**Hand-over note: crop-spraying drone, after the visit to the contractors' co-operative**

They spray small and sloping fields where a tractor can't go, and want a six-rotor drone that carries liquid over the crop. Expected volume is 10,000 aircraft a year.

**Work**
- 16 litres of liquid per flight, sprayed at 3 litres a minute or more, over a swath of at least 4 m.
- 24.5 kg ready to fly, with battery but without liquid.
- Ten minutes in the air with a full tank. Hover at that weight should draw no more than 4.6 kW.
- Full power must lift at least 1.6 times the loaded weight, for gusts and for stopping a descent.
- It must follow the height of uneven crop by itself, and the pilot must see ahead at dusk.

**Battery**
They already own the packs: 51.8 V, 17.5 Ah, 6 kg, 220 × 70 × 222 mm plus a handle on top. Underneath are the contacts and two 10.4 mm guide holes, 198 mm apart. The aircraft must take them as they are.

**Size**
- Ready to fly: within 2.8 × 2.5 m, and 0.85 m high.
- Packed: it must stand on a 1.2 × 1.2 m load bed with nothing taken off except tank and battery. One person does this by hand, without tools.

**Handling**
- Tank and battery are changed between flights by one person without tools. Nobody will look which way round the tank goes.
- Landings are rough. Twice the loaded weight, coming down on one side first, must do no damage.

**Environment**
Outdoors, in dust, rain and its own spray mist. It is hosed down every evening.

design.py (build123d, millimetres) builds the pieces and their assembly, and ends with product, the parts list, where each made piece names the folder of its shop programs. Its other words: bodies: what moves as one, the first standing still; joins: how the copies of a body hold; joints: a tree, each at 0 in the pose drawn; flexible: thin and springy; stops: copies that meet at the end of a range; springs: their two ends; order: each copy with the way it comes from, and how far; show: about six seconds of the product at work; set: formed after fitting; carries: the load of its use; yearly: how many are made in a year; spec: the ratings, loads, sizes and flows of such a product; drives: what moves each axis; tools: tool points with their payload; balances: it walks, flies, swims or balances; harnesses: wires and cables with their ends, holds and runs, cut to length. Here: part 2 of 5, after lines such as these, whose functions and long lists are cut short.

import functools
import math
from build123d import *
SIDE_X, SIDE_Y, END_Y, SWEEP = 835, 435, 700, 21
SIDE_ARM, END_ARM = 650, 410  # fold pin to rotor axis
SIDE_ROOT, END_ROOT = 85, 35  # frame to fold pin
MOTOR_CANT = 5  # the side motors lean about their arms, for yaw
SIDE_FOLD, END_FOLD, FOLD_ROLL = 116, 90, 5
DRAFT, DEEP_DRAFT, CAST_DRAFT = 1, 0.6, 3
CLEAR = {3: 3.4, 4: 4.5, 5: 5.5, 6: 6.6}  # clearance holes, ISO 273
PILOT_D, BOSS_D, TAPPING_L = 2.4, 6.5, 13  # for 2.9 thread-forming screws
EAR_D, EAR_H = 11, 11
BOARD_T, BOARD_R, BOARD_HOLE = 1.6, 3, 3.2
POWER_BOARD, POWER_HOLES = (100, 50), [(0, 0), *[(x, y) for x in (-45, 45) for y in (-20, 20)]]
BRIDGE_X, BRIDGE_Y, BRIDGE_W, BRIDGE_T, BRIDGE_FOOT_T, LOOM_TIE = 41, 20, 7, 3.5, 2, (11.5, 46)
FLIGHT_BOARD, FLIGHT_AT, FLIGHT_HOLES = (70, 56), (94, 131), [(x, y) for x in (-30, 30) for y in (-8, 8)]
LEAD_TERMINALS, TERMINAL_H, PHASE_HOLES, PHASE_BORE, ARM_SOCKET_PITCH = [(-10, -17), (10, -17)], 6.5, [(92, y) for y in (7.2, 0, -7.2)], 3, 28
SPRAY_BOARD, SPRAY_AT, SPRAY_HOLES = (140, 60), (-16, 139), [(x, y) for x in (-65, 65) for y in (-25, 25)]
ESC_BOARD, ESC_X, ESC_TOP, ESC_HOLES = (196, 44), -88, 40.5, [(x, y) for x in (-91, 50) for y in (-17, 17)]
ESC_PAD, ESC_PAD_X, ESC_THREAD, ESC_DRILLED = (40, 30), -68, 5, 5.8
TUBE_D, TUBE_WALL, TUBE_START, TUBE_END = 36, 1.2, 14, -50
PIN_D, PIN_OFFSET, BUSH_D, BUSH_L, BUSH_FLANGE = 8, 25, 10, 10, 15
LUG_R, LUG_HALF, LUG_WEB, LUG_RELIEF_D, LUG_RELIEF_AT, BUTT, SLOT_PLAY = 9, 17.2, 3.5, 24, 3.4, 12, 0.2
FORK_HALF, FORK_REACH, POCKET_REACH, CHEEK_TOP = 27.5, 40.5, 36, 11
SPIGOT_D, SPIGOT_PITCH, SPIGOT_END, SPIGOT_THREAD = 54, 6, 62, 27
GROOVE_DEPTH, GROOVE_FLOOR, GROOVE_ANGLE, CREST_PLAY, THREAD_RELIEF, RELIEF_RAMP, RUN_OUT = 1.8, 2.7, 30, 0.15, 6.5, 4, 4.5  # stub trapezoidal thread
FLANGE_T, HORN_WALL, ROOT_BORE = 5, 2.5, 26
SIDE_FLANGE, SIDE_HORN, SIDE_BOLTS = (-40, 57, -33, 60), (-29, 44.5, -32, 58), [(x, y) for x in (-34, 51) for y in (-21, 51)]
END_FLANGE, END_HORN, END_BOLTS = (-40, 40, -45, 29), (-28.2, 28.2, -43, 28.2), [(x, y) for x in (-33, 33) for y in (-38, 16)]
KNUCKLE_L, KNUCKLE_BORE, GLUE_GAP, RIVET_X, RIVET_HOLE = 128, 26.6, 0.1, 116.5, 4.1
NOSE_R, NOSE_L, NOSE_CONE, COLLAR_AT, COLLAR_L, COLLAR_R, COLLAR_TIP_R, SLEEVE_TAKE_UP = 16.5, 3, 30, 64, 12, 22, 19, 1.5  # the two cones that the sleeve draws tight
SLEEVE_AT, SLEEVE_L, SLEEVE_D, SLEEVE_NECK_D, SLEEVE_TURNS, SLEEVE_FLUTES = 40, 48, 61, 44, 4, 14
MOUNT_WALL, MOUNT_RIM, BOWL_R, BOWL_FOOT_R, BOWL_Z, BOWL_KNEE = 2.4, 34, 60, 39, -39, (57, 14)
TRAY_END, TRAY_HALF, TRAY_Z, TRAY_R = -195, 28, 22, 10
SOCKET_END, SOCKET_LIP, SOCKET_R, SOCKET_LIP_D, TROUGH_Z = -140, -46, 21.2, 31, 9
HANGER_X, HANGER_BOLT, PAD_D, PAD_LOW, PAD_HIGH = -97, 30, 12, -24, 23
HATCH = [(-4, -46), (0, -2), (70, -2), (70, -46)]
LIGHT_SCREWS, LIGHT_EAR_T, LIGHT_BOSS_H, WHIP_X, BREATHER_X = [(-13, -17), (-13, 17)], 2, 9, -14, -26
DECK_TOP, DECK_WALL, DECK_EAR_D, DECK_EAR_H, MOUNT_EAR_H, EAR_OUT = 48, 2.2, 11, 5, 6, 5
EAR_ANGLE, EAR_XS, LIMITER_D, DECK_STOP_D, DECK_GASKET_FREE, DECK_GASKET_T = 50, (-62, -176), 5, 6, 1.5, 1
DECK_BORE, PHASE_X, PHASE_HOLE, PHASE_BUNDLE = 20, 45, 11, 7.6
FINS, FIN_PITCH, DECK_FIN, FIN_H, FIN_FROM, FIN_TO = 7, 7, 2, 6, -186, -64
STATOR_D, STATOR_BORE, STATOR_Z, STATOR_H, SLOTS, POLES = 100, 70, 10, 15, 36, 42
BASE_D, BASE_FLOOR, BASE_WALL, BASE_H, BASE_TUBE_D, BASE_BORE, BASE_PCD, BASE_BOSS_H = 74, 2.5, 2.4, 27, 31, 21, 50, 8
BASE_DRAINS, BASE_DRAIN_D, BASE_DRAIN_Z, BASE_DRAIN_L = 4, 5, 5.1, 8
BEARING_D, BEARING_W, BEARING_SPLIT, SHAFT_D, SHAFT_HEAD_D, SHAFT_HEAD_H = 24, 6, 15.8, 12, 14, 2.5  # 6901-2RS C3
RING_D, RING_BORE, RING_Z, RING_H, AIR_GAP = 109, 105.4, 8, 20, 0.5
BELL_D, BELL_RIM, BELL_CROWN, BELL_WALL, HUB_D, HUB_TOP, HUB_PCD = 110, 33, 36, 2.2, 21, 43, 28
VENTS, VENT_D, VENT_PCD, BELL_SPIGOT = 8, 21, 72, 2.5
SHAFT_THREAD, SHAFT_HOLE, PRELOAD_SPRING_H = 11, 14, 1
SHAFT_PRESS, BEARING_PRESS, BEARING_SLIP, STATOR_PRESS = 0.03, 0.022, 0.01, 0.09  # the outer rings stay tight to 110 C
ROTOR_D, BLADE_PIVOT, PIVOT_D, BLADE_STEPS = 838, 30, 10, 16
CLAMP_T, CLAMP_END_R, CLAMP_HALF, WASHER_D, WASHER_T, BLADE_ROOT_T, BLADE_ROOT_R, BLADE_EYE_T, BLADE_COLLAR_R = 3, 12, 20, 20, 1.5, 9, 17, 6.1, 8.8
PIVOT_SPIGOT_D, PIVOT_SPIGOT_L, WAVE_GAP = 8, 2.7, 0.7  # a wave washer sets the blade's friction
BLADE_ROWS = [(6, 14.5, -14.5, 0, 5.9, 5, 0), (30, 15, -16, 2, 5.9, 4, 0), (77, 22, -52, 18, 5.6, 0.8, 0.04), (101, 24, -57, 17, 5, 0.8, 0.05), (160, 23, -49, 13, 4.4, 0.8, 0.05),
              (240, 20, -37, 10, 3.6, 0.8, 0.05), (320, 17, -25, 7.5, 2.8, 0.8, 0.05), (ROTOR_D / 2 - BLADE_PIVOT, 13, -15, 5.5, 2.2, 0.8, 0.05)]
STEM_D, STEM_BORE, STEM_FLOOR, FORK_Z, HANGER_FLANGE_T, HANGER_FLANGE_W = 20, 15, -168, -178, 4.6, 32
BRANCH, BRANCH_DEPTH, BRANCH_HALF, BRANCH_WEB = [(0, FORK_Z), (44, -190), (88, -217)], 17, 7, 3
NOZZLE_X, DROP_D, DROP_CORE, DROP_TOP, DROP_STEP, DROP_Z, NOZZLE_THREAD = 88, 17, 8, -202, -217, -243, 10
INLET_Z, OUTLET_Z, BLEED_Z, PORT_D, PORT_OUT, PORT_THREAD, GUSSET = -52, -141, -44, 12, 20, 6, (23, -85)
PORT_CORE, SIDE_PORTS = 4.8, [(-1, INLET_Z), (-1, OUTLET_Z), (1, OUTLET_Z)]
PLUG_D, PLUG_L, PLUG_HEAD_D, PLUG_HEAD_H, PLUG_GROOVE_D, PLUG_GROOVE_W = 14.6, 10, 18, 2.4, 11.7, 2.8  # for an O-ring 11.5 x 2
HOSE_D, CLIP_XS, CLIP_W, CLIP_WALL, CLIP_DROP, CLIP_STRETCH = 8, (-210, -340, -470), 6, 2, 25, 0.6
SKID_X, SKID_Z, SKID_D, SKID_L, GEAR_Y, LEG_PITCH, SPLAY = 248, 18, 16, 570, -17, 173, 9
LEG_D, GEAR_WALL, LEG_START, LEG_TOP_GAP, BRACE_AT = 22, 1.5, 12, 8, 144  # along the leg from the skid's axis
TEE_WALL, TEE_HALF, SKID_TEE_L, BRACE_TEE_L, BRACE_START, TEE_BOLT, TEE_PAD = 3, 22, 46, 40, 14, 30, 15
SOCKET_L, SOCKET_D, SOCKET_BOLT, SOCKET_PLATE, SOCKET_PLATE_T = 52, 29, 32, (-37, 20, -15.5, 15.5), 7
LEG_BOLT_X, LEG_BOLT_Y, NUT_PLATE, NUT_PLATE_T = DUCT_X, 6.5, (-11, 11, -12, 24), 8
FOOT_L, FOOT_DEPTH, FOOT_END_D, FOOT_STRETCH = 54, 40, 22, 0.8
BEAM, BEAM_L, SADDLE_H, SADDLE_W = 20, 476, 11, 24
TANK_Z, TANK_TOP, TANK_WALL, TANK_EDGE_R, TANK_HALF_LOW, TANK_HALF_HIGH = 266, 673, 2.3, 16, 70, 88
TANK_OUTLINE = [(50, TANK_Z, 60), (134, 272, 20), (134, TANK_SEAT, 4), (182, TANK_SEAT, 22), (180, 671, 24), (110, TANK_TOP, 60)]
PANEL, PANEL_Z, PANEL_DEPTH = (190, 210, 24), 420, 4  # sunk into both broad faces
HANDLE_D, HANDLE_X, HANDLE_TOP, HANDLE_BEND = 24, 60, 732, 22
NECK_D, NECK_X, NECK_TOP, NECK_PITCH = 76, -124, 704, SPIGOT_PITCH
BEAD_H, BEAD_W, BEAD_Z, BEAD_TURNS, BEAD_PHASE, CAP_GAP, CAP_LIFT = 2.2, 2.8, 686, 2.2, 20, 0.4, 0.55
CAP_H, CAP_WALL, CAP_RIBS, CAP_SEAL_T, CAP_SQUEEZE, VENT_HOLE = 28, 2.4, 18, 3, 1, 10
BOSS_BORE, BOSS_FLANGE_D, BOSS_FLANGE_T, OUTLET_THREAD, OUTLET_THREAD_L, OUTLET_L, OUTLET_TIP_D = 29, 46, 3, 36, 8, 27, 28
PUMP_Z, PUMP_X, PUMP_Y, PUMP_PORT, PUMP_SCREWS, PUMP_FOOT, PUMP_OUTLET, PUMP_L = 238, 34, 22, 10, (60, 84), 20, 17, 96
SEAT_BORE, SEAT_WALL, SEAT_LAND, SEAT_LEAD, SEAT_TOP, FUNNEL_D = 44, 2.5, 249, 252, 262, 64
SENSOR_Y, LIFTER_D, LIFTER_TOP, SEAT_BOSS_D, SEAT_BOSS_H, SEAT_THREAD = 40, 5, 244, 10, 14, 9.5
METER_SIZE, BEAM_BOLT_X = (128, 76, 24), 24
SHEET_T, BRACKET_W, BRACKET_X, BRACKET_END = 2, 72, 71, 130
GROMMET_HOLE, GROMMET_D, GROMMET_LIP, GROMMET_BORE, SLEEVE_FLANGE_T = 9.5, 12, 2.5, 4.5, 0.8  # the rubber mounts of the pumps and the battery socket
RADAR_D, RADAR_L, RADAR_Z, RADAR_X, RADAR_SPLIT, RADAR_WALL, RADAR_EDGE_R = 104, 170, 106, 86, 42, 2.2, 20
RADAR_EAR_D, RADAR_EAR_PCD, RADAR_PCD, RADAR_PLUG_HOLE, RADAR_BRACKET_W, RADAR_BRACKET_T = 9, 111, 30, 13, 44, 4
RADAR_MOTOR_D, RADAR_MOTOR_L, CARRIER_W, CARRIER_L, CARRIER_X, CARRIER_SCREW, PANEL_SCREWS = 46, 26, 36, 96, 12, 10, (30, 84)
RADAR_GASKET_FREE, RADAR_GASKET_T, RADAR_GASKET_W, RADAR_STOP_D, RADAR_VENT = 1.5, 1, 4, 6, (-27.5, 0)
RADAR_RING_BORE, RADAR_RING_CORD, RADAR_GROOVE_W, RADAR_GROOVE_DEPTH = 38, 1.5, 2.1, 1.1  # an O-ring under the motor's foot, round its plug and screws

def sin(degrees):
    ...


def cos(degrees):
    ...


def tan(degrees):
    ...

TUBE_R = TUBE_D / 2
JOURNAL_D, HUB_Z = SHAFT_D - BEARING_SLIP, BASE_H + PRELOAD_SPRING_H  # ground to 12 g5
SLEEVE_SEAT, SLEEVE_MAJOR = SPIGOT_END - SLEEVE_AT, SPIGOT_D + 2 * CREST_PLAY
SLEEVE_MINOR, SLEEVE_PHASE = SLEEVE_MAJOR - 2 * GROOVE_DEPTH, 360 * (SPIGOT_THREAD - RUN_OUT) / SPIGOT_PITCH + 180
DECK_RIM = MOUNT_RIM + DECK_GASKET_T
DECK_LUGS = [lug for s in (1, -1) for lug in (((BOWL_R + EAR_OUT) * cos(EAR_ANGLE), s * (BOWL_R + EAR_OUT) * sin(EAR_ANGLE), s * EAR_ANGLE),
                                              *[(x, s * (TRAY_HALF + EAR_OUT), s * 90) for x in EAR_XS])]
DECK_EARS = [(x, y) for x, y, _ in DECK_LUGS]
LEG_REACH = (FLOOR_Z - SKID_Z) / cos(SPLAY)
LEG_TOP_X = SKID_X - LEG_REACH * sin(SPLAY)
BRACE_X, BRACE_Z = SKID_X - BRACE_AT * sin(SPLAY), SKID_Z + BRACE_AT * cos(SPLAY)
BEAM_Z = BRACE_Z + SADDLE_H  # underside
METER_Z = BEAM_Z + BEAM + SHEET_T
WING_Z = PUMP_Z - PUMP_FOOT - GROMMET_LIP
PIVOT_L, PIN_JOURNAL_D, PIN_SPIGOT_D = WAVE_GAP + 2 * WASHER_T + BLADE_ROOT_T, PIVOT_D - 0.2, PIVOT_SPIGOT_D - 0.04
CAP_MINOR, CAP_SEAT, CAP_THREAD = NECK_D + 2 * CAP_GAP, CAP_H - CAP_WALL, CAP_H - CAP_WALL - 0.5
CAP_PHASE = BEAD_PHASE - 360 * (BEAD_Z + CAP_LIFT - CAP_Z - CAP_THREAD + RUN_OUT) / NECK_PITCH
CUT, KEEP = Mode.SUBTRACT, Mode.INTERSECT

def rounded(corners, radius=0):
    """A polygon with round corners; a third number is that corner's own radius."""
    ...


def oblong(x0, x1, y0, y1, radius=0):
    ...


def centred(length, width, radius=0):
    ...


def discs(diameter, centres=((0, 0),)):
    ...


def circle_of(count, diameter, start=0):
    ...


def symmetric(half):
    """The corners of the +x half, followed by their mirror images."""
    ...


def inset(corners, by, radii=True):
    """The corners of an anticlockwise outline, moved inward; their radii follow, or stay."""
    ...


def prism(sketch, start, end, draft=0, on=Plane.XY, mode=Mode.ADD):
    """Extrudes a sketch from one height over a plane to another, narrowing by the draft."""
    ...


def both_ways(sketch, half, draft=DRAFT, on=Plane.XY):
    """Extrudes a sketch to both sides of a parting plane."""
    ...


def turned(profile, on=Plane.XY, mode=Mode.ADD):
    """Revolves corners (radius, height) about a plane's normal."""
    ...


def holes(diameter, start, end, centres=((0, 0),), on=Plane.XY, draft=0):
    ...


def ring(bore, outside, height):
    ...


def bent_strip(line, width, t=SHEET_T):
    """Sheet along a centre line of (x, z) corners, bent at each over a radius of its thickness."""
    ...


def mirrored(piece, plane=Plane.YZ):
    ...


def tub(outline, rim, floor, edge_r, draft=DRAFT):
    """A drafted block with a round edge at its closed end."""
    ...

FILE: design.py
def bare_board(size, screws, lead_bore=0, leads=()):
    with BuildPart() as board:
        prism(centred(*size, BOARD_R), 0, BOARD_T)
        holes(BOARD_HOLE, 0, BOARD_T, screws)
        if leads:
            holes(lead_bore, 0, BOARD_T, leads)
    return board.part


def make_power_board():
    return bare_board(POWER_BOARD, POWER_HOLES)


BRIDGE_SCREWS = [(x, y) for x, y in POWER_HOLES if y == BRIDGE_Y]


def bridge_moulding():
    end, top, inner = POWER_BOARD[0] / 2 - 1, LOOM_TIE[1] + BRIDGE_T, BRIDGE_X - BRIDGE_T
    with BuildPart() as bridge:
        both_ways(rounded(symmetric([(inner, top - 1.5 * BRIDGE_T, 4), (inner, 0), (end, 0), (end, BRIDGE_FOOT_T), (BRIDGE_X, BRIDGE_FOOT_T, 1), (BRIDGE_X, top, 7)])), BRIDGE_W / 2, DEEP_DRAFT, Plane.XZ)
    return bridge.part


def make_loom_bridge():
    """The three arm looms are tied to it, so that folding doesn't pull on their plugs"""
    with BuildPart() as bridge:
        add(bridge_moulding())
        holes(BOARD_HOLE, 0, BRIDGE_FOOT_T, [(x, 0) for x, _ in BRIDGE_SCREWS])
    return bridge.part


def make_flight_board():
    return bare_board(FLIGHT_BOARD, FLIGHT_HOLES)


def make_spray_board():
    return bare_board(SPRAY_BOARD, SPRAY_HOLES)


def make_speed_controller():
    return bare_board(ESC_BOARD, ESC_HOLES, PHASE_BORE, PHASE_HOLES)


# ---------------------------------------------------------------- fold hinges

def root_slot(pin, fork, reach, floor):
    """The drafted channel in which the open arm lies."""
    grow = (SPIGOT_END + BUTT) * tan(DRAFT)
    half = TUBE_R + SLOT_PLAY + grow
    with BuildSketch() as channel:
        Circle(half)
        add(rounded([(0, -half), (reach + grow, -half, 2.5), (reach + grow, half, 2.5), (0, half)]))
    with BuildPart() as slot:
        prism(channel.sketch, pin + SPIGOT_END, floor, DRAFT, fork)
    return slot.part


def root_casting(side):
    """The fixed hinge half as cast: flange, hollow horn, fork and slotted spigot."""
    flange, horn, bolts, pin, fold, roll = ((SIDE_FLANGE, SIDE_HORN, SIDE_BOLTS, SIDE_ROOT, SIDE_FOLD, FOLD_ROLL) if side else
                                            (END_FLANGE, END_HORN, END_BOLTS, END_ROOT, END_FOLD, 90))
    fork, butt = Plane.XY.rotated((0, 0, -roll)), pin - BUTT
    neck = [(-FORK_HALF, -FORK_HALF, SPIGOT_D / 2), (FORK_REACH, -FORK_HALF, 6), (FORK_REACH, FORK_HALF, 6), (-FORK_HALF, FORK_HALF, SPIGOT_D / 2)]
    x0, x1, y0, y1 = horn
    foot = [(x0, y0, 12), (x1, y0, 6), (x1, y1, 20), (x0, y1, 20)] if side else [(x0, y1, 20), (x0, y0, 6), (x1, y0, 6), (x1, y1, 20)]
    stop = pin + (PIN_OFFSET - TUBE_R) / sin(fold) + (FORK_REACH - BUTT * tan(DRAFT) - PIN_OFFSET) * cos(fold) / sin(fold)
    with BuildPart() as root:
        prism(oblong(*flange, 6), 0, FLANGE_T, CAST_DRAFT)
        loft([Plane.XY.offset(FLANGE_T) * rounded(foot), fork.offset(butt) * rounded(neck)], ruled=True)
        prism(rounded(neck), butt, pin + CHEEK_TOP, DRAFT, fork)
        corner = [(FORK_REACH + 1, pin + 7), (FORK_REACH + 1, pin + CHEEK_TOP + 1), (PIN_OFFSET + 4, pin + CHEEK_TOP + 1)]
        prism(rounded(corner), -FORK_REACH, FORK_REACH, on=Plane(fork.location * Plane.XZ.location), mode=CUT)
        r, end = SPIGOT_D / 2, pin + SPIGOT_END
        turned([(0, pin), (r, pin), (r, end - 1), (r - 1, end), (0, end)], fork)
        loft([rounded(inset(foot, HORN_WALL)), fork.offset(butt - HORN_WALL - 1) * rounded(inset(neck, HORN_WALL))], ruled=True, mode=CUT)
        add(root_slot(pin, fork, POCKET_REACH, butt), mode=CUT)
        add(root_slot(pin, fork, 2 * FORK_REACH, stop), mode=CUT)
        holes(2 * NOSE_R, butt, butt - HORN_WALL - 1, draft=NOSE_CONE)
        holes(CLEAR[5] + 0.5, 0, FLANGE_T, bolts, draft=CAST_DRAFT)
    return root.part


def thread_groove(radius, depth, start, turns, phase):
    """A right-hand groove that starts at a height and an angle; a negative depth goes toward the axis."""
    air, mouth = math.copysign(0.4, -depth), GROOVE_FLOOR / 2 + (abs(depth) + 0.4) * tan(GROOVE_ANGLE / 2)
    with BuildPart() as one_turn:
        with BuildLine() as path:
            Helix(SPIGOT_PITCH, SPIGOT_PITCH, radius)
        section = [(radius + air, -mouth), (radius + depth, -GROOVE_FLOOR / 2), (radius + depth, GROOVE_FLOOR / 2), (radius + air, mouth)]
        sweep(Plane.XZ * rounded(section), path.line, is_frenet=True)
    for k in range(turns):
        add(Pos(0, 0, start + k * SPIGOT_PITCH) * Rot(0, 0, phase) * one_turn.part, mode=CUT)


def hinge_root(side, hand=1):
    """The thread runs out in the slot."""
    pin, roll = (SIDE_ROOT, FOLD_ROLL) if side else (END_ROOT, 90)
    casting, slot = (root_casting(side), -roll) if hand > 0 else (mirrored(root_casting(side)), 180 + roll)
    with BuildPart() as root:
        add(casting)
        holes(PIN_D, -FORK_REACH, FORK_REACH, [(PIN_OFFSET, pin)], Plane.XZ.rotated((0, 0, slot)))
        thread_groove(SPIGOT_D / 2, -GROOVE_DEPTH, pin + SPIGOT_END - SPIGOT_THREAD, SLEEVE_TURNS + 1, slot)
    return root.part


def make_right_hinge_root():
    """Rear right; turned over, it is the front right one."""
    return hinge_root(True)


def make_left_hinge_root():
    return hinge_root(True, -1)


def make_end_hinge_root():
    return hinge_root(False)


def knuckle_cores():
    """One from each end; the nose's is swollen toward the lug, to keep the wall even there."""
    bore, start = KNUCKLE_BORE / 2, -BUTT - NOSE_L
    with BuildPart() as nose:
        prism(discs(KNUCKLE_BORE), start, TUBE_START, DEEP_DRAFT, Plane.YZ)
        prism(discs(LUG_RELIEF_D, [(LUG_RELIEF_AT, 0)]), start, TUBE_START - 4, DEEP_DRAFT, Plane.YZ)
    with BuildPart() as plug:
        turned([(0, TUBE_START), (bore, TUBE_START), (bore + (KNUCKLE_L - TUBE_START) * tan(DEEP_DRAFT), KNUCKLE_L), (0, KNUCKLE_L)], Plane.YZ)
    return [nose.part, plug.part]


def knuckle_moulding():
    """The moving hinge half: a plug bonded into the arm tube, with the offset lug and a nose that seats in the root."""
    plug = TUBE_R - TUBE_WALL - GLUE_GAP
    with BuildSketch() as lug:
        add(discs(2 * LUG_R, [(0, PIN_OFFSET)]))
        add(oblong(-LUG_WEB / 2, LUG_WEB / 2, 3, PIN_OFFSET))
    with BuildPart() as knuckle:
        both_ways(lug.sketch, LUG_HALF, DEEP_DRAFT)
        turned([(0, -BUTT - NOSE_L), (NOSE_R - NOSE_L * tan(NOSE_CONE), -BUTT - NOSE_L), (NOSE_R, -BUTT), (TUBE_R, -2), (TUBE_R, TUBE_START), (plug, TUBE_START),
                (plug, KNUCKLE_L - 1), (plug - 0.6, KNUCKLE_L), (0, KNUCKLE_L)], Plane.YZ)
        add(knuckle_cores(), mode=CUT)
        prism(oblong(-2 * BUTT, -BUTT, TUBE_R / 2, TUBE_R), -TUBE_R, TUBE_R, mode=CUT)
        for side in (1, -1):
            holes(BUSH_D - 0.2, side * LUG_HALF, 0, [(0, PIN_OFFSET)], draft=DEEP_DRAFT)
    return knuckle.part


def make_knuckle():
    with BuildPart() as knuckle:
        add(knuckle_moulding())
        holes(BUSH_D, -TUBE_R, TUBE_R, [(0, PIN_OFFSET)])
        for across in (Plane.XY, Plane.XZ):  # each arm is riveted through the pair that lies level, where the tube is not bent
            holes(RIVET_HOLE, -TUBE_R, TUBE_R, [(RIVET_X, 0)], across)
    return knuckle.part


def make_lock_collar():
    """A cone bonded on the arm tube"""
    bore = TUBE_R + GLUE_GAP / 2
    return of_revolution([(bore + COLLAR_L * tan(DEEP_DRAFT), 0), (COLLAR_R, 0), (COLLAR_TIP_R, COLLAR_L), (bore, COLLAR_L)])


def sleeve_moulding():
    """Screws over the slotted spigot without bottoming: its cone closes on the collar, and presses the knuckle's nose into the root."""
    seat, bore, outer, neck = SLEEVE_SEAT + SLEEVE_TAKE_UP, TUBE_R + SLOT_PLAY, SLEEVE_D / 2, SLEEVE_NECK_D / 2
    cone = lambda z: (COLLAR_R + (COLLAR_TIP_R - COLLAR_R) * (z + SLEEVE_AT - COLLAR_AT) / COLLAR_L, z)
    with BuildPart() as sleeve:
        for k in range(SLEEVE_FLUTES):
            prism(oblong(TUBE_R, outer + 3, -1.8, 1.8), 0, SLEEVE_L, DEEP_DRAFT, Plane.XY.rotated((0, 0, 90 + 360 * k / SLEEVE_FLUTES)))
        turned([(0, 0), (outer + 1.5, 0), (outer + 1, seat + 7, 10), (neck + 0.5, SLEEVE_L - 2), (0, SLEEVE_L - 2)], mode=KEEP)
        turned([(0, 0), (outer, 0), (outer - 0.4, seat + 3.5, 2), (COLLAR_R + 3, seat + 5, 2), (neck - 0.4, SLEEVE_L), (0, SLEEVE_L)])
        turned([(0, 0), (SLEEVE_MINOR / 2 - 0.2, 0), (SLEEVE_MINOR / 2 - 0.45, seat), cone(seat), cone(seat + COLLAR_L + 2.5), (bore, SLEEVE_L), (0, SLEEVE_L)], mode=CUT)
    return sleeve.part


def inside_thread(minor, depth, seat, phase):
    """Bored, relieved at its blind end, and cut with the coarse groove."""
    r, relief = minor / 2, seat - THREAD_RELIEF
    turned([(0, 0), (r + 2, 0), (r, 2), (r, relief - RELIEF_RAMP), (r + depth + 0.1, relief), (r + depth + 0.1, seat), (0, seat)], mode=CUT)
    thread_groove(r, depth, seat - RUN_OUT - SLEEVE_TURNS * SPIGOT_PITCH, SLEEVE_TURNS, phase)


def make_lock_sleeve():
    """Tight, its groove lies half a pitch from the spigot's, and its x axis points to the slot."""
    with BuildPart() as sleeve:
        add(sleeve_moulding())
        inside_thread(SLEEVE_MINOR, GROOVE_DEPTH, SLEEVE_SEAT, SLEEVE_PHASE)
    return sleeve.part


MOUNT_BOLTS = [(HANGER_X - HANGER_BOLT, 0), (HANGER_X + HANGER_BOLT, 0)]


def arm_tube(length, roll):
    with BuildPart() as tube:
        prism(discs(TUBE_D), TUBE_START - length, TUBE_END, on=Plane.YZ)
        holes(TUBE_D - 2 * TUBE_WALL, -length, 0, on=Plane.YZ)
        holes(CLEAR[5], -TUBE_D, TUBE_D, MOUNT_BOLTS)
        holes(RIVET_HOLE, -TUBE_D, TUBE_D, [(RIVET_X - length, 0)], Plane.XY.rotated((roll + 90, 0, 0)))
    return tube.part


def make_rear_arm_tube():
    return arm_tube(SIDE_ARM, MOTOR_CANT - FOLD_ROLL)


def make_right_front_arm_tube():
    return arm_tube(SIDE_ARM, -MOTOR_CANT - FOLD_ROLL)


def make_left_front_arm_tube():
    return arm_tube(SIDE_ARM, MOTOR_CANT + FOLD_ROLL)


def make_end_arm_tube():
    return arm_tube(END_ARM, 0)


# ---------------------------------------------------------------- arm tips

def bowl(wall=0):
    """The round body under the motor; with a wall, the room inside."""
    knee_r, knee_z = BOWL_KNEE
    with BuildPart() as body:
        turned([(0, BOWL_Z + wall), (BOWL_FOOT_R - 0.7 * wall, BOWL_Z + wall, 10 - wall), (knee_r - wall, knee_z, 40 - wall), (BOWL_R - wall, MOUNT_RIM), (0, MOUNT_RIM)],
               Plane.XY.rotated((0, 0, 110)))
    return body.part


def tray_plan(wall=0):
    return oblong(TRAY_END + wall, -TRAY_HALF, wall - TRAY_HALF, TRAY_HALF - wall, TRAY_R - wall)


def deck_lug(x, y, heading):
    """A screw lug that flares into the wall."""
    r, flare, back = DECK_EAR_D / 2, 30, EAR_OUT + 5
    tip = r / sin(flare)
    return Pos(x, y) * Rot(0, 0, heading) * rounded([(-back, -(back + tip) * tan(flare)), (tip, 0, r), (-back, (back + tip) * tan(flare))])


def tube_socket():
    """The drafted bore in which the arm tube is bonded, and the opening behind its stop"""
    seat, lip = TUBE_R + GLUE_GAP / 2, SOCKET_LIP_D / 2
    mouth = seat + (TUBE_END - SOCKET_END) * tan(DEEP_DRAFT)
    with BuildPart() as bore:
        turned([(0, SOCKET_END), (mouth, SOCKET_END), (seat, TUBE_END), (lip, TUBE_END), (lip - 0.3, 4 - BOWL_FOOT_R), (0, 4 - BOWL_FOOT_R)], Plane.YZ)
    return bore.part


def make_motor_mount():
    """Tube socket, controller tray and bowl in one; the deck closes it from above."""
    with BuildSketch() as keel:
        Circle(SOCKET_R)
        add(rounded(symmetric([(SOCKET_R * cos(10), -SOCKET_R * sin(10)), (SOCKET_R / cos(10) + (TRAY_Z + 1) * tan(10), TRAY_Z + 1)])))
    with BuildPart() as hull:
        prism(keel.sketch, SOCKET_END, -BOWL_FOOT_R + 8, on=Plane.YZ)
        prism(oblong(SOCKET_END, 0, -BOWL_R, BOWL_R), MOUNT_RIM, BOWL_Z, DRAFT, mode=KEEP)
    with BuildPart() as socket:
        prism(discs(2 * SOCKET_R), SOCKET_END, SOCKET_LIP + 1, on=Plane.YZ)
        prism(oblong(TRAY_END, SOCKET_LIP + 1, -BOWL_R, BOWL_R), BOWL_Z, MOUNT_RIM, DRAFT, mode=KEEP)
        prism(discs(PAD_D, MOUNT_BOLTS), TROUGH_Z, PAD_HIGH, DRAFT)
    with BuildPart() as room:
        add(bowl(MOUNT_WALL))
        prism(tray_plan(MOUNT_WALL), MOUNT_RIM, TRAY_Z + MOUNT_WALL, CAST_DRAFT)
        prism(oblong(SOCKET_END + 3, -BOWL_FOOT_R + 8, -23.4, 23.4), TRAY_Z + MOUNT_WALL, TROUGH_Z, 10)
        add(socket.part, mode=CUT)
    floor = BOWL_Z + MOUNT_WALL
    with BuildPart() as mount:
        add(bowl())
        add(tub(tray_plan(), MOUNT_RIM, TRAY_Z, 1.5, CAST_DRAFT))
        add(hull.part)
        prism(discs(PAD_D, MOUNT_BOLTS), -TROUGH_Z, PAD_LOW, DRAFT)
        for lug in DECK_LUGS:
            prism(deck_lug(*lug), MOUNT_RIM, MOUNT_RIM - MOUNT_EAR_H, CAST_DRAFT)
        add(room.part, mode=CUT)
        add(tube_socket(), mode=CUT)
        prism(rounded(HATCH[::-1]), -BOWL_R, BOWL_R, on=Plane.XZ, mode=CUT)
        prism(discs(BOSS_D, LIGHT_SCREWS), floor, floor + LIGHT_BOSS_H, DRAFT)
        holes(PILOT_D, BOWL_Z, floor + LIGHT_BOSS_H, LIGHT_SCREWS)
        holes(CLEAR[6], BOWL_Z, floor, [(WHIP_X, 0), (BREATHER_X, 0)])
        holes(CLEAR[5], PAD_LOW, PAD_HIGH, MOUNT_BOLTS)
        holes(LIMITER_D - 0.1, MOUNT_RIM, MOUNT_RIM - MOUNT_EAR_H, DECK_EARS)
    return mount.part


def make_light_cover():
    """The bowl's outer lower quarter: lens of the arm light, and hatch to the controller's plugs. It is bedded in sealant."""
    with BuildPart() as cover:
        add(bowl())
        add(bowl(MOUNT_WALL), mode=CUT)
        prism(rounded(inset(HATCH[::-1], GLUE_GAP)), -BOWL_R, BOWL_R, on=Plane.XZ, mode=KEEP)
        for x, y in LIGHT_SCREWS:
            prism(oblong(x - 6, 4, y - 6, y + 6, 5), BOWL_Z, BOWL_Z - LIGHT_EAR_T, CAST_DRAFT)
        holes(CLEAR[3], BOWL_Z, BOWL_Z - LIGHT_EAR_T, LIGHT_SCREWS)
    return cover.part


ESC_POSTS = [(ESC_X + x, y) for x, y in ESC_HOLES]
BASE_SCREWS, HUB_SCREWS = circle_of(4, BASE_PCD, 45), circle_of(4, HUB_PCD, 45)


def deck_casting():
    ceiling = DECK_TOP - DECK_WALL
    with BuildPart() as deck:
        add(tub(discs(2 * BOWL_R), DECK_RIM, DECK_TOP, 3.5, CAST_DRAFT))
        add(tub(tray_plan(), DECK_RIM, DECK_TOP, 3, CAST_DRAFT))
        for lug in DECK_LUGS:
            prism(deck_lug(*lug), DECK_RIM, DECK_RIM + DECK_EAR_H, CAST_DRAFT)
        prism(discs(DECK_STOP_D, DECK_EARS), DECK_RIM, MOUNT_RIM, CAST_DRAFT)
        add(tub(discs(2 * (BOWL_R - DECK_WALL)), DECK_RIM, ceiling, 1.5, CAST_DRAFT), mode=CUT)
        add(tub(tray_plan(DECK_WALL), DECK_RIM, ceiling, 1, CAST_DRAFT), mode=CUT)
        for k in range(FINS):
            y = (k - (FINS - 1) / 2) * FIN_PITCH
            prism(oblong(FIN_FROM, FIN_TO, y - DECK_FIN / 2, y + DECK_FIN / 2), DECK_TOP, DECK_TOP + FIN_H, CAST_DRAFT)
        prism(discs(7, ESC_POSTS), ceiling, ESC_TOP, 5)
        holes(DECK_BORE, ceiling, DECK_TOP, draft=2 * CAST_DRAFT)
        holes(PHASE_HOLE, ceiling, DECK_TOP, [(PHASE_X, 0)], draft=2 * CAST_DRAFT)
    return deck.part


def make_motor_deck():
    """Carries the motor, and is lid and heat sink of the speed controller."""
    with BuildPart() as deck:
        add(deck_casting())
        holes(CLEAR[4], MOUNT_RIM, DECK_TOP, BASE_SCREWS)
        holes(3, MOUNT_RIM, DECK_RIM + DECK_EAR_H, DECK_EARS)
        holes(3, ESC_TOP, ESC_TOP + ESC_THREAD, ESC_POSTS)
        holes(2.5, ESC_TOP, ESC_TOP + ESC_DRILLED, ESC_POSTS)
    return deck.part


def make_deck_gasket():
    """Self-adhesive foam that seals the controller's housing"""
    with BuildPart() as seal:
        for outline in (discs(2 * BOWL_R), tray_plan(), *[deck_lug(*lug) for lug in DECK_LUGS]):
            prism(outline, 0, DECK_GASKET_FREE)
        for room in (discs(2 * (BOWL_R - 3)), tray_plan(3), discs(DECK_STOP_D, DECK_EARS)):
            prism(room, 0, DECK_GASKET_FREE, mode=CUT)
    return seal.part


def base_body(stock=0):
    """The motor base without its holes; with stock on the faces that are turned."""
    seat, top = (STATOR_BORE + STATOR_PRESS) / 2, STATOR_Z + STATOR_H
    tube = BASE_TUBE_D / 2
    with BuildPart() as base:
        turned([(0, -stock), (BASE_D / 2 + 2 * stock, -stock), (BASE_D / 2 + stock, STATOR_Z + stock), (seat + 2 * stock, STATOR_Z + stock),
                *([(seat + stock, top)] if stock else [(seat, top - 0.5), (seat - 0.5, top)]), (seat - BASE_WALL + 0.4, top), (seat - BASE_WALL - 0.5, BASE_FLOOR, 1.5),
                (tube + 0.5, BASE_FLOOR, 1.5), (tube - 0.5, BASE_H + stock), (0, BASE_H + stock)])
        prism(discs(9, BASE_SCREWS), BASE_FLOOR, BASE_BOSS_H, 4)
    return base.part


def make_motor_base():
    """Rain and wash water that fall through the bell's vents run out at its floor"""
    seat = (BEARING_D - BEARING_PRESS) / 2
    with BuildPart() as base:
        add(base_body())
        turned([(0, 0), (seat + 0.4, 0), (seat, 0.4), (seat, BEARING_W), (BASE_BORE / 2, BEARING_W), (BASE_BORE / 2, BASE_H - BEARING_W),
                (seat, BASE_H - BEARING_W), (seat, BASE_H - 0.4), (seat + 0.4, BASE_H), (0, BASE_H)], mode=CUT)
        holes(4, 0, BASE_BOSS_H, BASE_SCREWS)
        for k in range(BASE_DRAINS):
            holes(BASE_DRAIN_D, BASE_D / 2, BASE_D / 2 - BASE_DRAIN_L, [(0, BASE_DRAIN_Z)], Plane.YZ.rotated((0, 0, 360 * k / BASE_DRAINS)))
    return base.part


def bell_body(stock=0):
    """The vented bell without its holes; with stock on the faces that are turned."""
    spigot, shoulder, hub = RING_BORE / 2 - GLUE_GAP / 2, RING_Z + RING_H, HUB_D / 2
    with BuildPart() as bell:
        turned([(0, HUB_Z - stock), (BEARING_SPLIT / 2 - 0.4 - 0.75 * stock, HUB_Z - stock), (hub, BELL_RIM - 2), (hub + 0.3, BELL_CROWN - BELL_WALL, 1), (spigot - 2.6, BELL_RIM - BELL_WALL, 1),
                (spigot - 2.2, shoulder - BELL_SPIGOT), (spigot + stock, shoulder - BELL_SPIGOT), (spigot + 1.4 * stock, shoulder - stock), (BELL_D / 2, shoulder - stock),
                (BELL_D / 2 - 0.3, BELL_RIM, 3), (hub + 0.5, BELL_CROWN), (hub, HUB_TOP + stock), (0, HUB_TOP + stock)])
        prism(discs(10, HUB_SCREWS), BELL_CROWN - 1.5, HUB_TOP + stock, 4)
        holes(VENT_D, BELL_CROWN, shoulder + 1, circle_of(VENTS, VENT_PCD), draft=2 * CAST_DRAFT)
    return bell.part


def make_motor_bell():
    with BuildPart() as bell:
        add(bell_body())
        holes(JOURNAL_D - SHAFT_PRESS, 0, HUB_TOP)
        holes(4, BELL_RIM - 2, HUB_TOP, HUB_SCREWS)
    return bell.part

def make_motor_shaft():
    """Its head centres the blade clamp; the washer on its foot carries the thrust, and a wave spring under the hub preloads both bearings."""
    r, head, top = JOURNAL_D / 2, SHAFT_HEAD_D / 2 - 0.05, HUB_TOP + SHAFT_HEAD_H
    with BuildPart() as shaft:
        turned([(0, 0), (r - 0.5, 0), (r, 0.5), (r, HUB_TOP), (head, HUB_TOP), (head, top - 0.5), (head - 0.5, top), (0, top)])
        turned([(0, 0), (2.5, 0), (2.5, SHAFT_THREAD), (2.1, SHAFT_THREAD), (2.1, SHAFT_HOLE), (0, SHAFT_HOLE + 2.1 / tan(59))], mode=CUT)
    return shaft.part


BLADE_PIVOTS = [(BLADE_PIVOT, 0), (-BLADE_PIVOT, 0)]
CLAMP_OUTLINE = symmetric([(0, -CLAMP_HALF - 2, 40), (BLADE_PIVOT + CLAMP_END_R, -CLAMP_END_R, CLAMP_END_R), (BLADE_PIVOT + CLAMP_END_R, CLAMP_END_R, CLAMP_END_R), (0, CLAMP_HALF + 2, 40)])


def make_blade_clamp():
    with BuildPart() as clamp:
        prism(rounded(CLAMP_OUTLINE), 0, CLAMP_T)
        holes(SHAFT_HEAD_D + 0.1, 0, CLAMP_T)
        holes(CLEAR[4], 0, CLAMP_T, HUB_SCREWS)
        holes(PIVOT_SPIGOT_D, 0, CLAMP_T, BLADE_PIVOTS)
    return clamp.part


def make_blade_pin():
    """A blade swings on it, and both clamp plates are screwed solid against its shoulders"""
    r, spigot = PIN_JOURNAL_D / 2, PIN_SPIGOT_D / 2
    return of_revolution([(2.5, -PIVOT_SPIGOT_L), (spigot, -PIVOT_SPIGOT_L), (spigot, 0), (r, 0), (r, PIVOT_L), (spigot, PIVOT_L), (spigot, PIVOT_L + PIVOT_SPIGOT_L), (2.5, PIVOT_L + PIVOT_SPIGOT_L)])


def aerofoil(x, lead, trail, angle, thickness, land, camber):
    """A cambered blade section with the NACA four-digit thickness and a land at each edge."""
    def skin(side):
        points = []
        for u in (0, 0.04, 0.14, 0.3, 0.5, 0.75, 1):
            full = 2.969 * math.sqrt(u) - 1.26 * u - 3.516 * u**2 + 2.843 * u**3 - 1.036 * u**4
            y = lead + (trail - lead) * u
            points.append(Vector(x, y, y * tan(angle) + 4 * camber * (lead - trail) * u * (1 - u) + side * (land + (thickness - land) * full) / 2))
        return points
    upper, lower = skin(1), skin(-1)
    steps = [0, 0.07, 0.17, 0.32, 0.51, 0.75, 1]
    return Face(Wire([Edge.make_spline(upper, parameters=steps), Edge.make_line(upper[-1], lower[-1]), Edge.make_spline(lower, parameters=steps), Edge.make_line(lower[0], upper[0])]))


def blade_row(x):
    inner, outer = next((a, b) for a, b in zip(BLADE_ROWS, BLADE_ROWS[1:]) if x <= b[0])
    return [a + (b - a) * (x - inner[0]) / (outer[0] - inner[0]) for a, b in zip(inner, outer)]


def make_anticlockwise_blade():
    """A pair lifts 70 N at 2300 rpm and 145 N at 3300."""
    with BuildPart() as blade:
        first, last = BLADE_ROWS[0][0], BLADE_ROWS[-1][0]
        stations = [first + (last - first) * k / BLADE_STEPS for k in range(-3, BLADE_STEPS + 1)]  # the first three keep the neck straight
        loft([aerofoil(x, *blade_row(max(x, first))[1:]) for x in stations])
        split(bisect_by=Plane.YZ.offset(first))
        eye = [(0, BLADE_ROOT_T / 2), (BLADE_COLLAR_R - 0.2, BLADE_ROOT_T / 2), (BLADE_COLLAR_R, BLADE_EYE_T / 2, 0.6), (BLADE_ROOT_R - 0.1, BLADE_EYE_T / 2)]
        turned([*[(r, -z, *blend) for r, z, *blend in eye], (BLADE_ROOT_R, 0), *eye[::-1]], Plane.XY.rotated((0, 0, 180)))
        holes(PIVOT_D, -BLADE_ROOT_T, BLADE_ROOT_T)
    return blade.part


def make_clockwise_blade():
    return mirrored(make_anticlockwise_blade(), Plane.XZ)


# ---------------------------------------------------------------- spraying

DROPS = [(NOZZLE_X, 0), (-NOZZLE_X, 0)]


def hanger_moulding():
    """A hollow stem that leads the liquid down, and a ribbed fork with a drop for each nozzle."""
    flange = PAD_LOW - HANGER_FLANGE_T
    line = [(-x, z) for x, z in BRANCH[:0:-1]] + BRANCH
    edge = lambda points, rise: [(x, z + rise, 30 * (0 < k < len(points) - 1)) for k, (x, z) in enumerate(points)]
    with BuildPart() as plate:
        prism(rounded(symmetric([(HANGER_BOLT + 7, -HANGER_FLANGE_W / 2, 8), (HANGER_BOLT + 8, 0), (HANGER_BOLT + 7, HANGER_FLANGE_W / 2, 8)])), flange - 1, PAD_LOW)
        prism(rounded(symmetric([(0, flange), (STEM_D, flange + STEM_D * tan(DEEP_DRAFT)), (STEM_D, 0)])), -NOZZLE_X, NOZZLE_X, on=Plane.YZ, mode=KEEP)
    with BuildPart() as hanger:
        both_ways(rounded(edge(line, -BRANCH_DEPTH / 2) + edge(line, BRANCH_DEPTH / 2)[::-1]), BRANCH_HALF, 2, Plane.XZ)
        pocket = rounded(edge(line, BRANCH_WEB - BRANCH_DEPTH / 2) + edge(line, BRANCH_DEPTH / 2 - BRANCH_WEB)[::-1])
        for face in (1, -1):
            prism(pocket, face * BRANCH_HALF, face * BRANCH_WEB / 2, 2, Plane.XZ, CUT)
        turned([(0, FORK_Z - 11), (STEM_D / 2, FORK_Z - 11, 4), (STEM_D / 2, flange + 1), (0, flange + 1)])
        prism(discs(DROP_D, DROPS), DROP_Z, DROP_STEP - 1)
        prism(discs(DROP_D - 2, DROPS), DROP_STEP - 1, DROP_TOP)
        add(plate.part)
        both_ways(rounded([(0, GUSSET[1]), (STEM_D / 2 - 1, GUSSET[1]), (GUSSET[0], flange + 1), (0, flange + 1)]), 2, 2, Plane.XZ)
        prism(discs(PORT_D, [(0, INLET_Z)]), -PORT_OUT, 0, on=Plane.YZ)
        prism(discs(PORT_D, [(0, OUTLET_Z)]), -PORT_OUT, PORT_OUT, on=Plane.YZ)
        prism(discs(PORT_D, [(0, BLEED_Z)]), 0, PORT_OUT, DRAFT, Plane.XZ)
        holes(STEM_BORE, PAD_LOW, STEM_FLOOR, draft=DEEP_DRAFT)
        holes(STEM_BORE + 0.8, PAD_LOW, PAD_LOW - 2, draft=20)
        for side, z in SIDE_PORTS:
            holes(PORT_CORE, side * PORT_OUT, side * (STEM_BORE / 2 + 1), [(0, z)], Plane.YZ, DRAFT)
        holes(PORT_CORE, PORT_OUT, STEM_BORE / 2 + 1.5, [(0, BLEED_Z)], Plane.XZ, DRAFT)
        holes(STEM_BORE - 4, FORK_Z - 11, STEM_FLOOR - 3, draft=DRAFT)
        holes(DROP_CORE, DROP_Z, DROP_STEP, DROPS, draft=DEEP_DRAFT)
        holes(PORT_CORE, DROP_STEP, DROP_TOP, DROPS, draft=DEEP_DRAFT)
    return hanger.part


def make_nozzle_hanger():
    with BuildPart() as hanger:
        add(hanger_moulding())
        holes(NOZZLE_THREAD, DROP_Z, DROP_Z + 2 * NOZZLE_THREAD + 3, DROPS)
        holes(8.5, DROP_Z, DROP_STEP, DROPS)
        holes(8.5, DROP_STEP, DROP_STEP + 1, DROPS, draft=59)
        holes(PORT_THREAD, DROP_STEP, DROP_TOP, DROPS)
        holes(PORT_THREAD, -PORT_OUT, 0, [(0, INLET_Z)], Plane.YZ)
        holes(PORT_THREAD, -PORT_OUT, PORT_OUT, [(0, OUTLET_Z)], Plane.YZ)
        holes(PORT_THREAD, 0, PORT_OUT, [(0, BLEED_Z)], Plane.XZ)
        holes(CLEAR[5], PAD_LOW, PAD_LOW - HANGER_FLANGE_T, [(HANGER_BOLT, 0), (-HANGER_BOLT, 0)])
    return hanger.part


def make_stem_plug():
    """Seals the stem; the motor mount lies over its head and takes the pressure"""
    r, groove, head = PLUG_D / 2, PLUG_GROOVE_D / 2, PLUG_HEAD_D / 2
    low, high = ((way * PLUG_GROOVE_W - PLUG_L) / 2 for way in (-1, 1))
    with BuildPart() as plug:
        turned([(0, -PLUG_L), (r - 0.8, -PLUG_L), (r, 0.8 - PLUG_L), (r, low), (groove, low), (groove, high), (r, high), (r, 0), (head, 0), (head, PLUG_HEAD_H), (0, PLUG_HEAD_H)])
    return plug.part


def make_hose_clip():
    """A soft ring that is stretched over the arm tube; the hose is threaded through its eye."""
    with BuildPart() as clip:
        prism(discs(TUBE_D + 2 * CLIP_WALL), -CLIP_W / 2, CLIP_W / 2)
        prism(oblong(-HOSE_D / 2 - CLIP_WALL, HOSE_D / 2 + CLIP_WALL, -CLIP_DROP - HOSE_D / 2 - CLIP_WALL, 0, 5.5), -CLIP_W / 2, CLIP_W / 2)
        holes(TUBE_D - CLIP_STRETCH, -CLIP_W, CLIP_W)
        holes(HOSE_D, -CLIP_W, CLIP_W, [(0, -CLIP_DROP)])
    return clip.part


def tank_body(wall):
    """The tank's outside; with a wall, the room for the liquid."""
    flank = symmetric([(TANK_HALF_LOW - wall, TANK_Z - 1), (TANK_HALF_HIGH - wall, TANK_TOP + 1)])
    with BuildPart() as body:
        both_ways(rounded(inset(symmetric(TANK_OUTLINE), wall)), TANK_HALF_HIGH + 2, DRAFT, Plane.XZ)
        prism(rounded(flank), -SIDE_X, SIDE_X, on=Plane.YZ, mode=KEEP)
        fillet([edge for face in body.faces().sort_by(SortBy.AREA)[-2:] for edge in face.edges()], TANK_EDGE_R - wall)
        lean = math.degrees(math.atan2(TANK_HALF_HIGH - TANK_HALF_LOW, TANK_TOP - TANK_Z + 2))
        face = Pos(0, wall - TANK_HALF_LOW - (PANEL_Z - TANK_Z + 1) * tan(lean), PANEL_Z) * Rot(90 + lean, 0, 0)
        for turn in (0, 180):
            prism(centred(PANEL[0] + wall / 2, PANEL[1] + wall / 2, PANEL[2]), 1, -PANEL_DEPTH, 60, Plane(Rot(0, 0, turn) * face), CUT)
        neck, grip = NECK_D / 2 - wall, HANDLE_D / 2 - wall
        for x, r, top in ((NECK_X, neck, NECK_TOP), (HANDLE_X, grip, TANK_TOP + 8), (-HANDLE_X, grip, TANK_TOP + 8)):
            knee = TANK_TOP + 4 - 0.4 * wall
            turned([(0, knee - 13), (r + 10, knee - 13), (r, knee, 4 + wall), (r, top), (0, top)], Plane(Pos(x, 0, 0) * Rot(0, 0, 45)))
        with BuildLine(Plane.XZ) as arch:
            FilletPolyline(*symmetric([(HANDLE_X, TANK_TOP + 8), (HANDLE_X, HANDLE_TOP - HANDLE_D / 2)]), radius=HANDLE_BEND)
        sweep(Pos(HANDLE_X, 0, TANK_TOP + 8) * Rot(0, 0, 45) * discs(2 * grip), arch.line)
        if not wall:
            thread_bead()
    return body.part


def thread_bead():
    """The neck's coarse moulded thread."""
    r, flank = NECK_D / 2, tan(GROOVE_ANGLE / 2)
    foot, tip = BEAD_W / 2 + 0.5 * flank, BEAD_W / 2 - BEAD_H * flank
    with BuildPart() as bead:
        with BuildLine() as path:
            Helix(NECK_PITCH, BEAD_TURNS * NECK_PITCH, r)
        sweep(Plane.XZ * rounded([(r - 0.5, -foot), (r + BEAD_H, -tip), (r + BEAD_H, tip), (r - 0.5, foot)]), path.line, is_frenet=True)
    add(Pos(NECK_X, 0, BEAD_Z) * Rot(0, 0, BEAD_PHASE) * bead.part)


def make_tank():
    """Handle and outlet lie on its middle, so it hangs level and seats either way round."""
    with BuildPart() as tank:
        add(tank_body(0))
        add(tank_body(TANK_WALL), mode=CUT)
        holes(BOSS_BORE + 3, TANK_Z - 1, TANK_Z + 10)
    return tank.part


def cap_moulding():
    r = CAP_MINOR / 2
    outer = r + BEAD_H + CAP_WALL
    with BuildPart() as cap:
        turned([(0, 0), (outer + 0.3, 0), (outer - 0.2, CAP_H, 2), (0, CAP_H)])
        prism(discs(4, circle_of(CAP_RIBS, 2 * outer, 10)), 0, CAP_H - 4, 2 * DRAFT)
        turned([(0, 0), (r - 0.1, 0), (r - 0.4, CAP_SEAT), (0, CAP_SEAT)], mode=CUT)
        holes(VENT_HOLE, 0, CAP_H)
    return cap.part


def make_tank_cap():
    """Its thread is cut, not moulded on an unscrewing core"""
    with BuildPart() as cap:
        add(cap_moulding())
        inside_thread(CAP_MINOR, BEAD_H, CAP_THREAD, CAP_PHASE)
    return cap.part


def make_cap_seal():
    """It lies in the relief behind the cap's thread."""
    return ring(NECK_D - 12, CAP_MINOR + 2 * BEAD_H + 0.6, CAP_SEAL_T)


SEAT_FLOOR = METER_Z + METER_SIZE[2] - PUMP_Z
PUMP_PORTS = [(-PUMP_Y, 0), (PUMP_Y, 0)]


def pump_ports(side):
    with BuildPart() as ports:
        prism(discs(PUMP_PORT + 0.2, PUMP_PORTS), side * PUMP_X, 0, DEEP_DRAFT, Plane.YZ)
    return ports.part


def seat_cup():
    """The room in the seat: a land for the outlet's O-ring, its lead-in, and a funnel that catches the outlet 18 off its axis."""
    r, floor, top = SEAT_BORE / 2, SEAT_FLOOR + SEAT_WALL, SEAT_TOP - PUMP_Z
    return of_revolution([(0, floor), (r - 0.3, floor, 1), (r, SEAT_LAND - PUMP_Z), (r + 0.8, SEAT_LEAD - PUMP_Z), (FUNNEL_D / 2, top), (0, top)])


def seat_moulding():
    r, rim, top = SEAT_BORE / 2 + SEAT_WALL, FUNNEL_D / 2 + SEAT_WALL, SEAT_TOP - PUMP_Z
    with BuildPart() as seat:
        turned([(0, SEAT_FLOOR), (r - 0.4, SEAT_FLOOR, 2), (r + 0.3, 0), (r, SEAT_LAND + 1 - PUMP_Z), (rim, top - 1.5), (rim, top), (0, top)])
        both_ways(discs(PUMP_PORT + 2 * SEAT_WALL + 0.6, PUMP_PORTS), PUMP_X, DEEP_DRAFT, Plane.YZ)
        prism(discs(PORT_D), -SEAT_BORE / 2, -SENSOR_Y, DRAFT, Plane.XZ)
        add([seat_cup(), pump_ports(1), pump_ports(-1)], mode=CUT)
        holes(PORT_CORE, -SENSOR_Y, -PUMP_Y - PUMP_PORT / 2 - 1.5, on=Plane.XZ, draft=DRAFT)
        prism(discs(SEAT_BOSS_D), SEAT_FLOOR + SEAT_WALL, SEAT_FLOOR + SEAT_BOSS_H, DRAFT)
        prism(discs(LIFTER_D), SEAT_FLOOR + SEAT_BOSS_H, LIFTER_TOP - PUMP_Z, DEEP_DRAFT)  # lifts the outlet's poppet
        holes(3.1, SEAT_FLOOR, SEAT_FLOOR + SEAT_THREAD + 1.5, draft=DEEP_DRAFT)
    return seat.part


def make_valve_seat():
    """Screwed onto the flow meter. The tank's outlet plugs into its cup, and the four pumps into its ports"""
    with BuildPart() as seat:
        add(seat_moulding())
        holes(PORT_THREAD, -PUMP_Y, -SENSOR_Y, on=Plane.XZ)
        holes(4, SEAT_FLOOR, SEAT_FLOOR + SEAT_THREAD)
        holes(3.3, SEAT_FLOOR, SEAT_FLOOR + SEAT_THREAD + 1.5)
    return seat.part


PUMP_BRACKET_LINE = symmetric([(-BRACKET_END, WING_Z - METER_Z - SHEET_T / 2), (-BRACKET_X, WING_Z - METER_Z - SHEET_T / 2), (-BRACKET_X, -SHEET_T / 2)])
PUMP_FEET = [(side * (PUMP_X + x), y) for side in (1, -1) for y in (-PUMP_Y, PUMP_Y) for x in PUMP_SCREWS]
BEAM_BOLTS = [(BEAM_BOLT_X, 0), (-BEAM_BOLT_X, 0)]
METER_BOLTS = [(x, GEAR_Y) for x, _ in BEAM_BOLTS]


def make_pump_bracket():
    with BuildPart() as bracket:
        bent_strip(PUMP_BRACKET_LINE, BRACKET_W)
        holes(GROMMET_HOLE, 0, PUMP_Z, PUMP_FEET)
        holes(CLEAR[5], -SHEET_T, 0, METER_BOLTS)
    return bracket.part


# ---------------------------------------------------------------- landing gear

LEG_AXIS = Plane.XY.rotated((0, -SPLAY, 0))
SOCKET_BOLTS = [(LEG_BOLT_X - LEG_TOP_X, y) for y in (-LEG_BOLT_Y, LEG_BOLT_Y)]


def socket_casting():
    with BuildPart() as socket:
        prism(discs(SOCKET_D + 1), 3, -SOCKET_L, DRAFT, LEG_AXIS)
        split(bisect_by=Plane.XY, keep=Keep.BOTTOM)
        prism(oblong(*SOCKET_PLATE, 8), 0, -SOCKET_PLATE_T, SPLAY + CAST_DRAFT)
        with BuildPart(mode=Mode.PRIVATE) as gusset:
            prism(oblong(SOCKET_PLATE[0], 0, -2, 2), 4, -SOCKET_BOLT, 1.5, LEG_AXIS)
            prism(rounded([(SOCKET_PLATE[0] + 2, -1), (-6, -SOCKET_BOLT), (-6, -1)]), -3, 3, on=Plane.XZ, mode=KEEP)
        add(gusset.part)
        holes(LEG_D - 0.6, -SOCKET_L, 4, on=LEG_AXIS, draft=1.3)
    return socket.part


def make_leg_socket():
    with BuildPart() as socket:
        add(socket_casting())
        holes(LEG_D + GLUE_GAP, -SOCKET_L, 4, on=LEG_AXIS)
        holes(CLEAR[5], 0, -SOCKET_PLATE_T, SOCKET_BOLTS)
        holes(CLEAR[4], -SOCKET_D, SOCKET_D, [(SOCKET_BOLT * sin(SPLAY), -SOCKET_BOLT * cos(SPLAY))], Plane.XZ)
    return socket.part


NUT_PLATE_HOLES = [(0, -LEG_BOLT_Y), (0, LEG_BOLT_Y)]


def make_nut_plate():
    """Lies in the duct over a leg socket, and leads the leg's moment into both walls"""
    with BuildPart() as plate:
        prism(oblong(*NUT_PLATE), 0, NUT_PLATE_T)
        holes(5, 0, NUT_PLATE_T, NUT_PLATE_HOLES)
    return plate.part


def make_leg():
    with BuildPart() as leg:
        prism(discs(LEG_D), LEG_START, LEG_REACH - LEG_TOP_GAP)
        holes(LEG_D - 2 * GEAR_WALL, 0, LEG_REACH)
        holes(CLEAR[4], -LEG_D, LEG_D, [(0, TEE_BOLT), (0, BRACE_AT)], Plane.YZ)
        holes(CLEAR[4], -LEG_D, LEG_D, [(0, LEG_REACH - SOCKET_BOLT)], Plane.XZ)
    return leg.part


def make_skid():
    return ring(SKID_D - 2 * GEAR_WALL, SKID_D, SKID_L)


BRACE_L = LEG_PITCH - 2 * BRACE_START


def make_brace():
    with BuildPart() as brace:
        add(ring(SKID_D - 2 * GEAR_WALL, SKID_D, BRACE_L))
        holes(CLEAR[5], -SKID_D, SKID_D, [(0, BRACE_L / 2)], Plane.XZ)
    return brace.part


def tee_cores(through, branch, floor, length):
    """The two halves of the through bore, and the branch's bore with its stop."""
    cores, r = [], (branch + GLUE_GAP) / 2
    for side in (1, -1):
        with BuildPart() as core:
            prism(discs(through + GLUE_GAP + 2 * TEE_HALF * tan(DEEP_DRAFT)), side * TEE_HALF, 0, DEEP_DRAFT, Plane.YZ)
        cores.append(core.part)
    with BuildPart() as core:
        turned([(0, floor - 7), (r - 4, floor - 7), (r - 1.7, floor), (r, floor), (r + (length - floor) * tan(DEEP_DRAFT), length), (0, length)], Plane.ZX.rotated((0, 45, 0)))
    return [*cores, core.part]


def tee(through, branch, floor, length, bolt):
    """One tube runs through along x; another ends on the floor of the branch along y."""
    outer, r = branch / 2 + TEE_WALL, through / 2 + TEE_WALL
    with BuildPart() as body:
        turned([(0, -TEE_HALF), (r, -TEE_HALF, 1.5), (r, TEE_HALF, 1.5), (0, TEE_HALF)], Plane.YZ)
        turned([(0, 0), (min(through, branch) / 2 + 1, 0), (outer, floor), (outer, length, 1.5), (0, length)], Plane.ZX.rotated((0, 90, 0)))
        both_ways(discs(10, [(0, bolt)]), TEE_PAD)
        for core in tee_cores(through, branch, floor, length):
            add(core, mode=CUT)
        holes(CLEAR[4], -TEE_PAD, TEE_PAD, [(0, bolt)])
    return body.part


def make_skid_tee():
    return tee(SKID_D, LEG_D, LEG_START, SKID_TEE_L, TEE_BOLT)


def make_brace_tee():
    return tee(LEG_D, SKID_D, BRACE_START, BRACE_TEE_L, 0)


def make_foot():
    with BuildPart() as foot:
        turned([(0, 0), (FOOT_END_D / 2, 0, 2), (SKID_Z, 13, 20), (SKID_Z, FOOT_L - 13, 20), (FOOT_END_D / 2, FOOT_L, 6), (0, FOOT_L)])
        holes(SKID_D - FOOT_STRETCH, 0, FOOT_DEPTH)
    return foot.part


BEAM_ENDS = [(BRACE_X, 0), (-BRACE_X, 0)]


def make_cross_beam():
    with BuildPart() as beam:
        prism(centred(BEAM, BEAM), -BEAM_L / 2, BEAM_L / 2, on=Plane.YZ)
        prism(centred(BEAM - 2 * GEAR_WALL, BEAM - 2 * GEAR_WALL), -BEAM_L / 2, BEAM_L / 2, on=Plane.YZ, mode=CUT)
        holes(CLEAR[5], -BEAM, BEAM, BEAM_ENDS + BEAM_BOLTS)
    return beam.part


def make_beam_saddle():
    """A length of profile between the round brace and the square beam"""
    with BuildPart() as saddle:
        prism(oblong(-SADDLE_W / 2, SADDLE_W / 2, 2, SADDLE_H, 1), -BEAM / 2, BEAM / 2, on=Plane.XZ)
        holes(SKID_D, -BEAM, BEAM, on=Plane.XZ)
        holes(CLEAR[5], 0, SADDLE_H)
    return saddle.part


# ---------------------------------------------------------------- radar

RADAR_EARS, RADAR_SCREWS = circle_of(4, RADAR_EAR_PCD, 45), circle_of(4, RADAR_PCD, 45)
RADAR_DROP, RADAR_RIM = BEAM_Z - RADAR_Z, RADAR_SPLIT - RADAR_GASKET_T
RADAR_BRACKET_LINE = [(-BEAM_BOLT_X - 12, -RADAR_BRACKET_T / 2), (RADAR_X + RADAR_BRACKET_T / 2, -RADAR_BRACKET_T / 2), (RADAR_X + RADAR_BRACKET_T / 2, -RADAR_DROP - 20)]
CARRIER_LINE = [(-CARRIER_X, SHEET_T / 2), (CARRIER_X, SHEET_T / 2), (CARRIER_X, CARRIER_L)]
CARRIER_SCREWS = [(-4, -CARRIER_SCREW), (-4, CARRIER_SCREW)]


def drum_half(rim, end, ear_h):
    way = math.copysign(1, end - rim)
    add(tub(discs(RADAR_D), rim, end, RADAR_EDGE_R, DEEP_DRAFT))
    prism(discs(RADAR_EAR_D, RADAR_EARS), rim, rim + way * ear_h, DRAFT)
    add(tub(discs(RADAR_D - 2 * RADAR_WALL), rim, end - way * RADAR_WALL, RADAR_EDGE_R - RADAR_WALL, DEEP_DRAFT), mode=CUT)


def make_radar_base():
    groove = RADAR_RING_BORE + RADAR_RING_CORD
    with BuildPart() as base:
        drum_half(RADAR_RIM, 0, RADAR_WALL)
        prism(discs(RADAR_STOP_D, RADAR_EARS), RADAR_RIM, RADAR_SPLIT, CAST_DRAFT)
        holes(CLEAR[3], RADAR_RIM - RADAR_WALL, RADAR_SPLIT, RADAR_EARS)
        holes(CLEAR[3], 0, RADAR_WALL, RADAR_SCREWS)
        holes(RADAR_PLUG_HOLE, 0, RADAR_WALL)
        holes(CLEAR[6], 0, RADAR_WALL, [RADAR_VENT])
        prism(discs(groove + RADAR_GROOVE_W) - discs(groove - RADAR_GROOVE_W), RADAR_WALL, RADAR_WALL - RADAR_GROOVE_DEPTH, CAST_DRAFT, mode=CUT)
    return base.part


def make_radar_gasket():
    """Foam that seals the drum's seam; the stops under the four screws centre it"""
    outside = RADAR_EAR_PCD - RADAR_STOP_D
    return ring(outside - 2 * RADAR_GASKET_W, outside, RADAR_GASKET_FREE)


def make_radome():
    with BuildPart() as radome:
        drum_half(RADAR_SPLIT, RADAR_L, EAR_H)
        holes(PILOT_D, RADAR_SPLIT, RADAR_SPLIT + EAR_H, RADAR_EARS)
    return radome.part


def make_radar_bracket():
    with BuildPart() as bracket:
        bent_strip(RADAR_BRACKET_LINE, RADAR_BRACKET_W, RADAR_BRACKET_T)
        holes(CLEAR[5], -RADAR_BRACKET_T, 0, BEAM_BOLTS)
        holes(CLEAR[3], 0, RADAR_L, [(y, z - RADAR_DROP) for y, z in RADAR_SCREWS], Plane.YZ)
        holes(RADAR_PLUG_HOLE, 0, RADAR_L, [(0, -RADAR_DROP)], Plane.YZ)
    return bracket.part


def make_antenna_carrier():
    with BuildPart() as carrier:
        bent_strip(CARRIER_LINE, CARRIER_W)
        holes(CLEAR[3], 0, SHEET_T, CARRIER_SCREWS)
        holes(CLEAR[3], 0, CARRIER_W, [(0, z) for z in PANEL_SCREWS], Plane.YZ)
    return carrier.part


# ---------------------------------------------------------------- bought parts

CAP_HEADS = {3: (5.5, 3, 2.5), 4: (7, 4, 3), 5: (8.5, 5, 4)}  # ISO 4762: head, height, key
BUTTON_HEADS = {3: (5.7, 1.65, 2), 4: (7.6, 2.2, 2.5), 5: (9.5, 2.75, 3)}  # ISO 7380
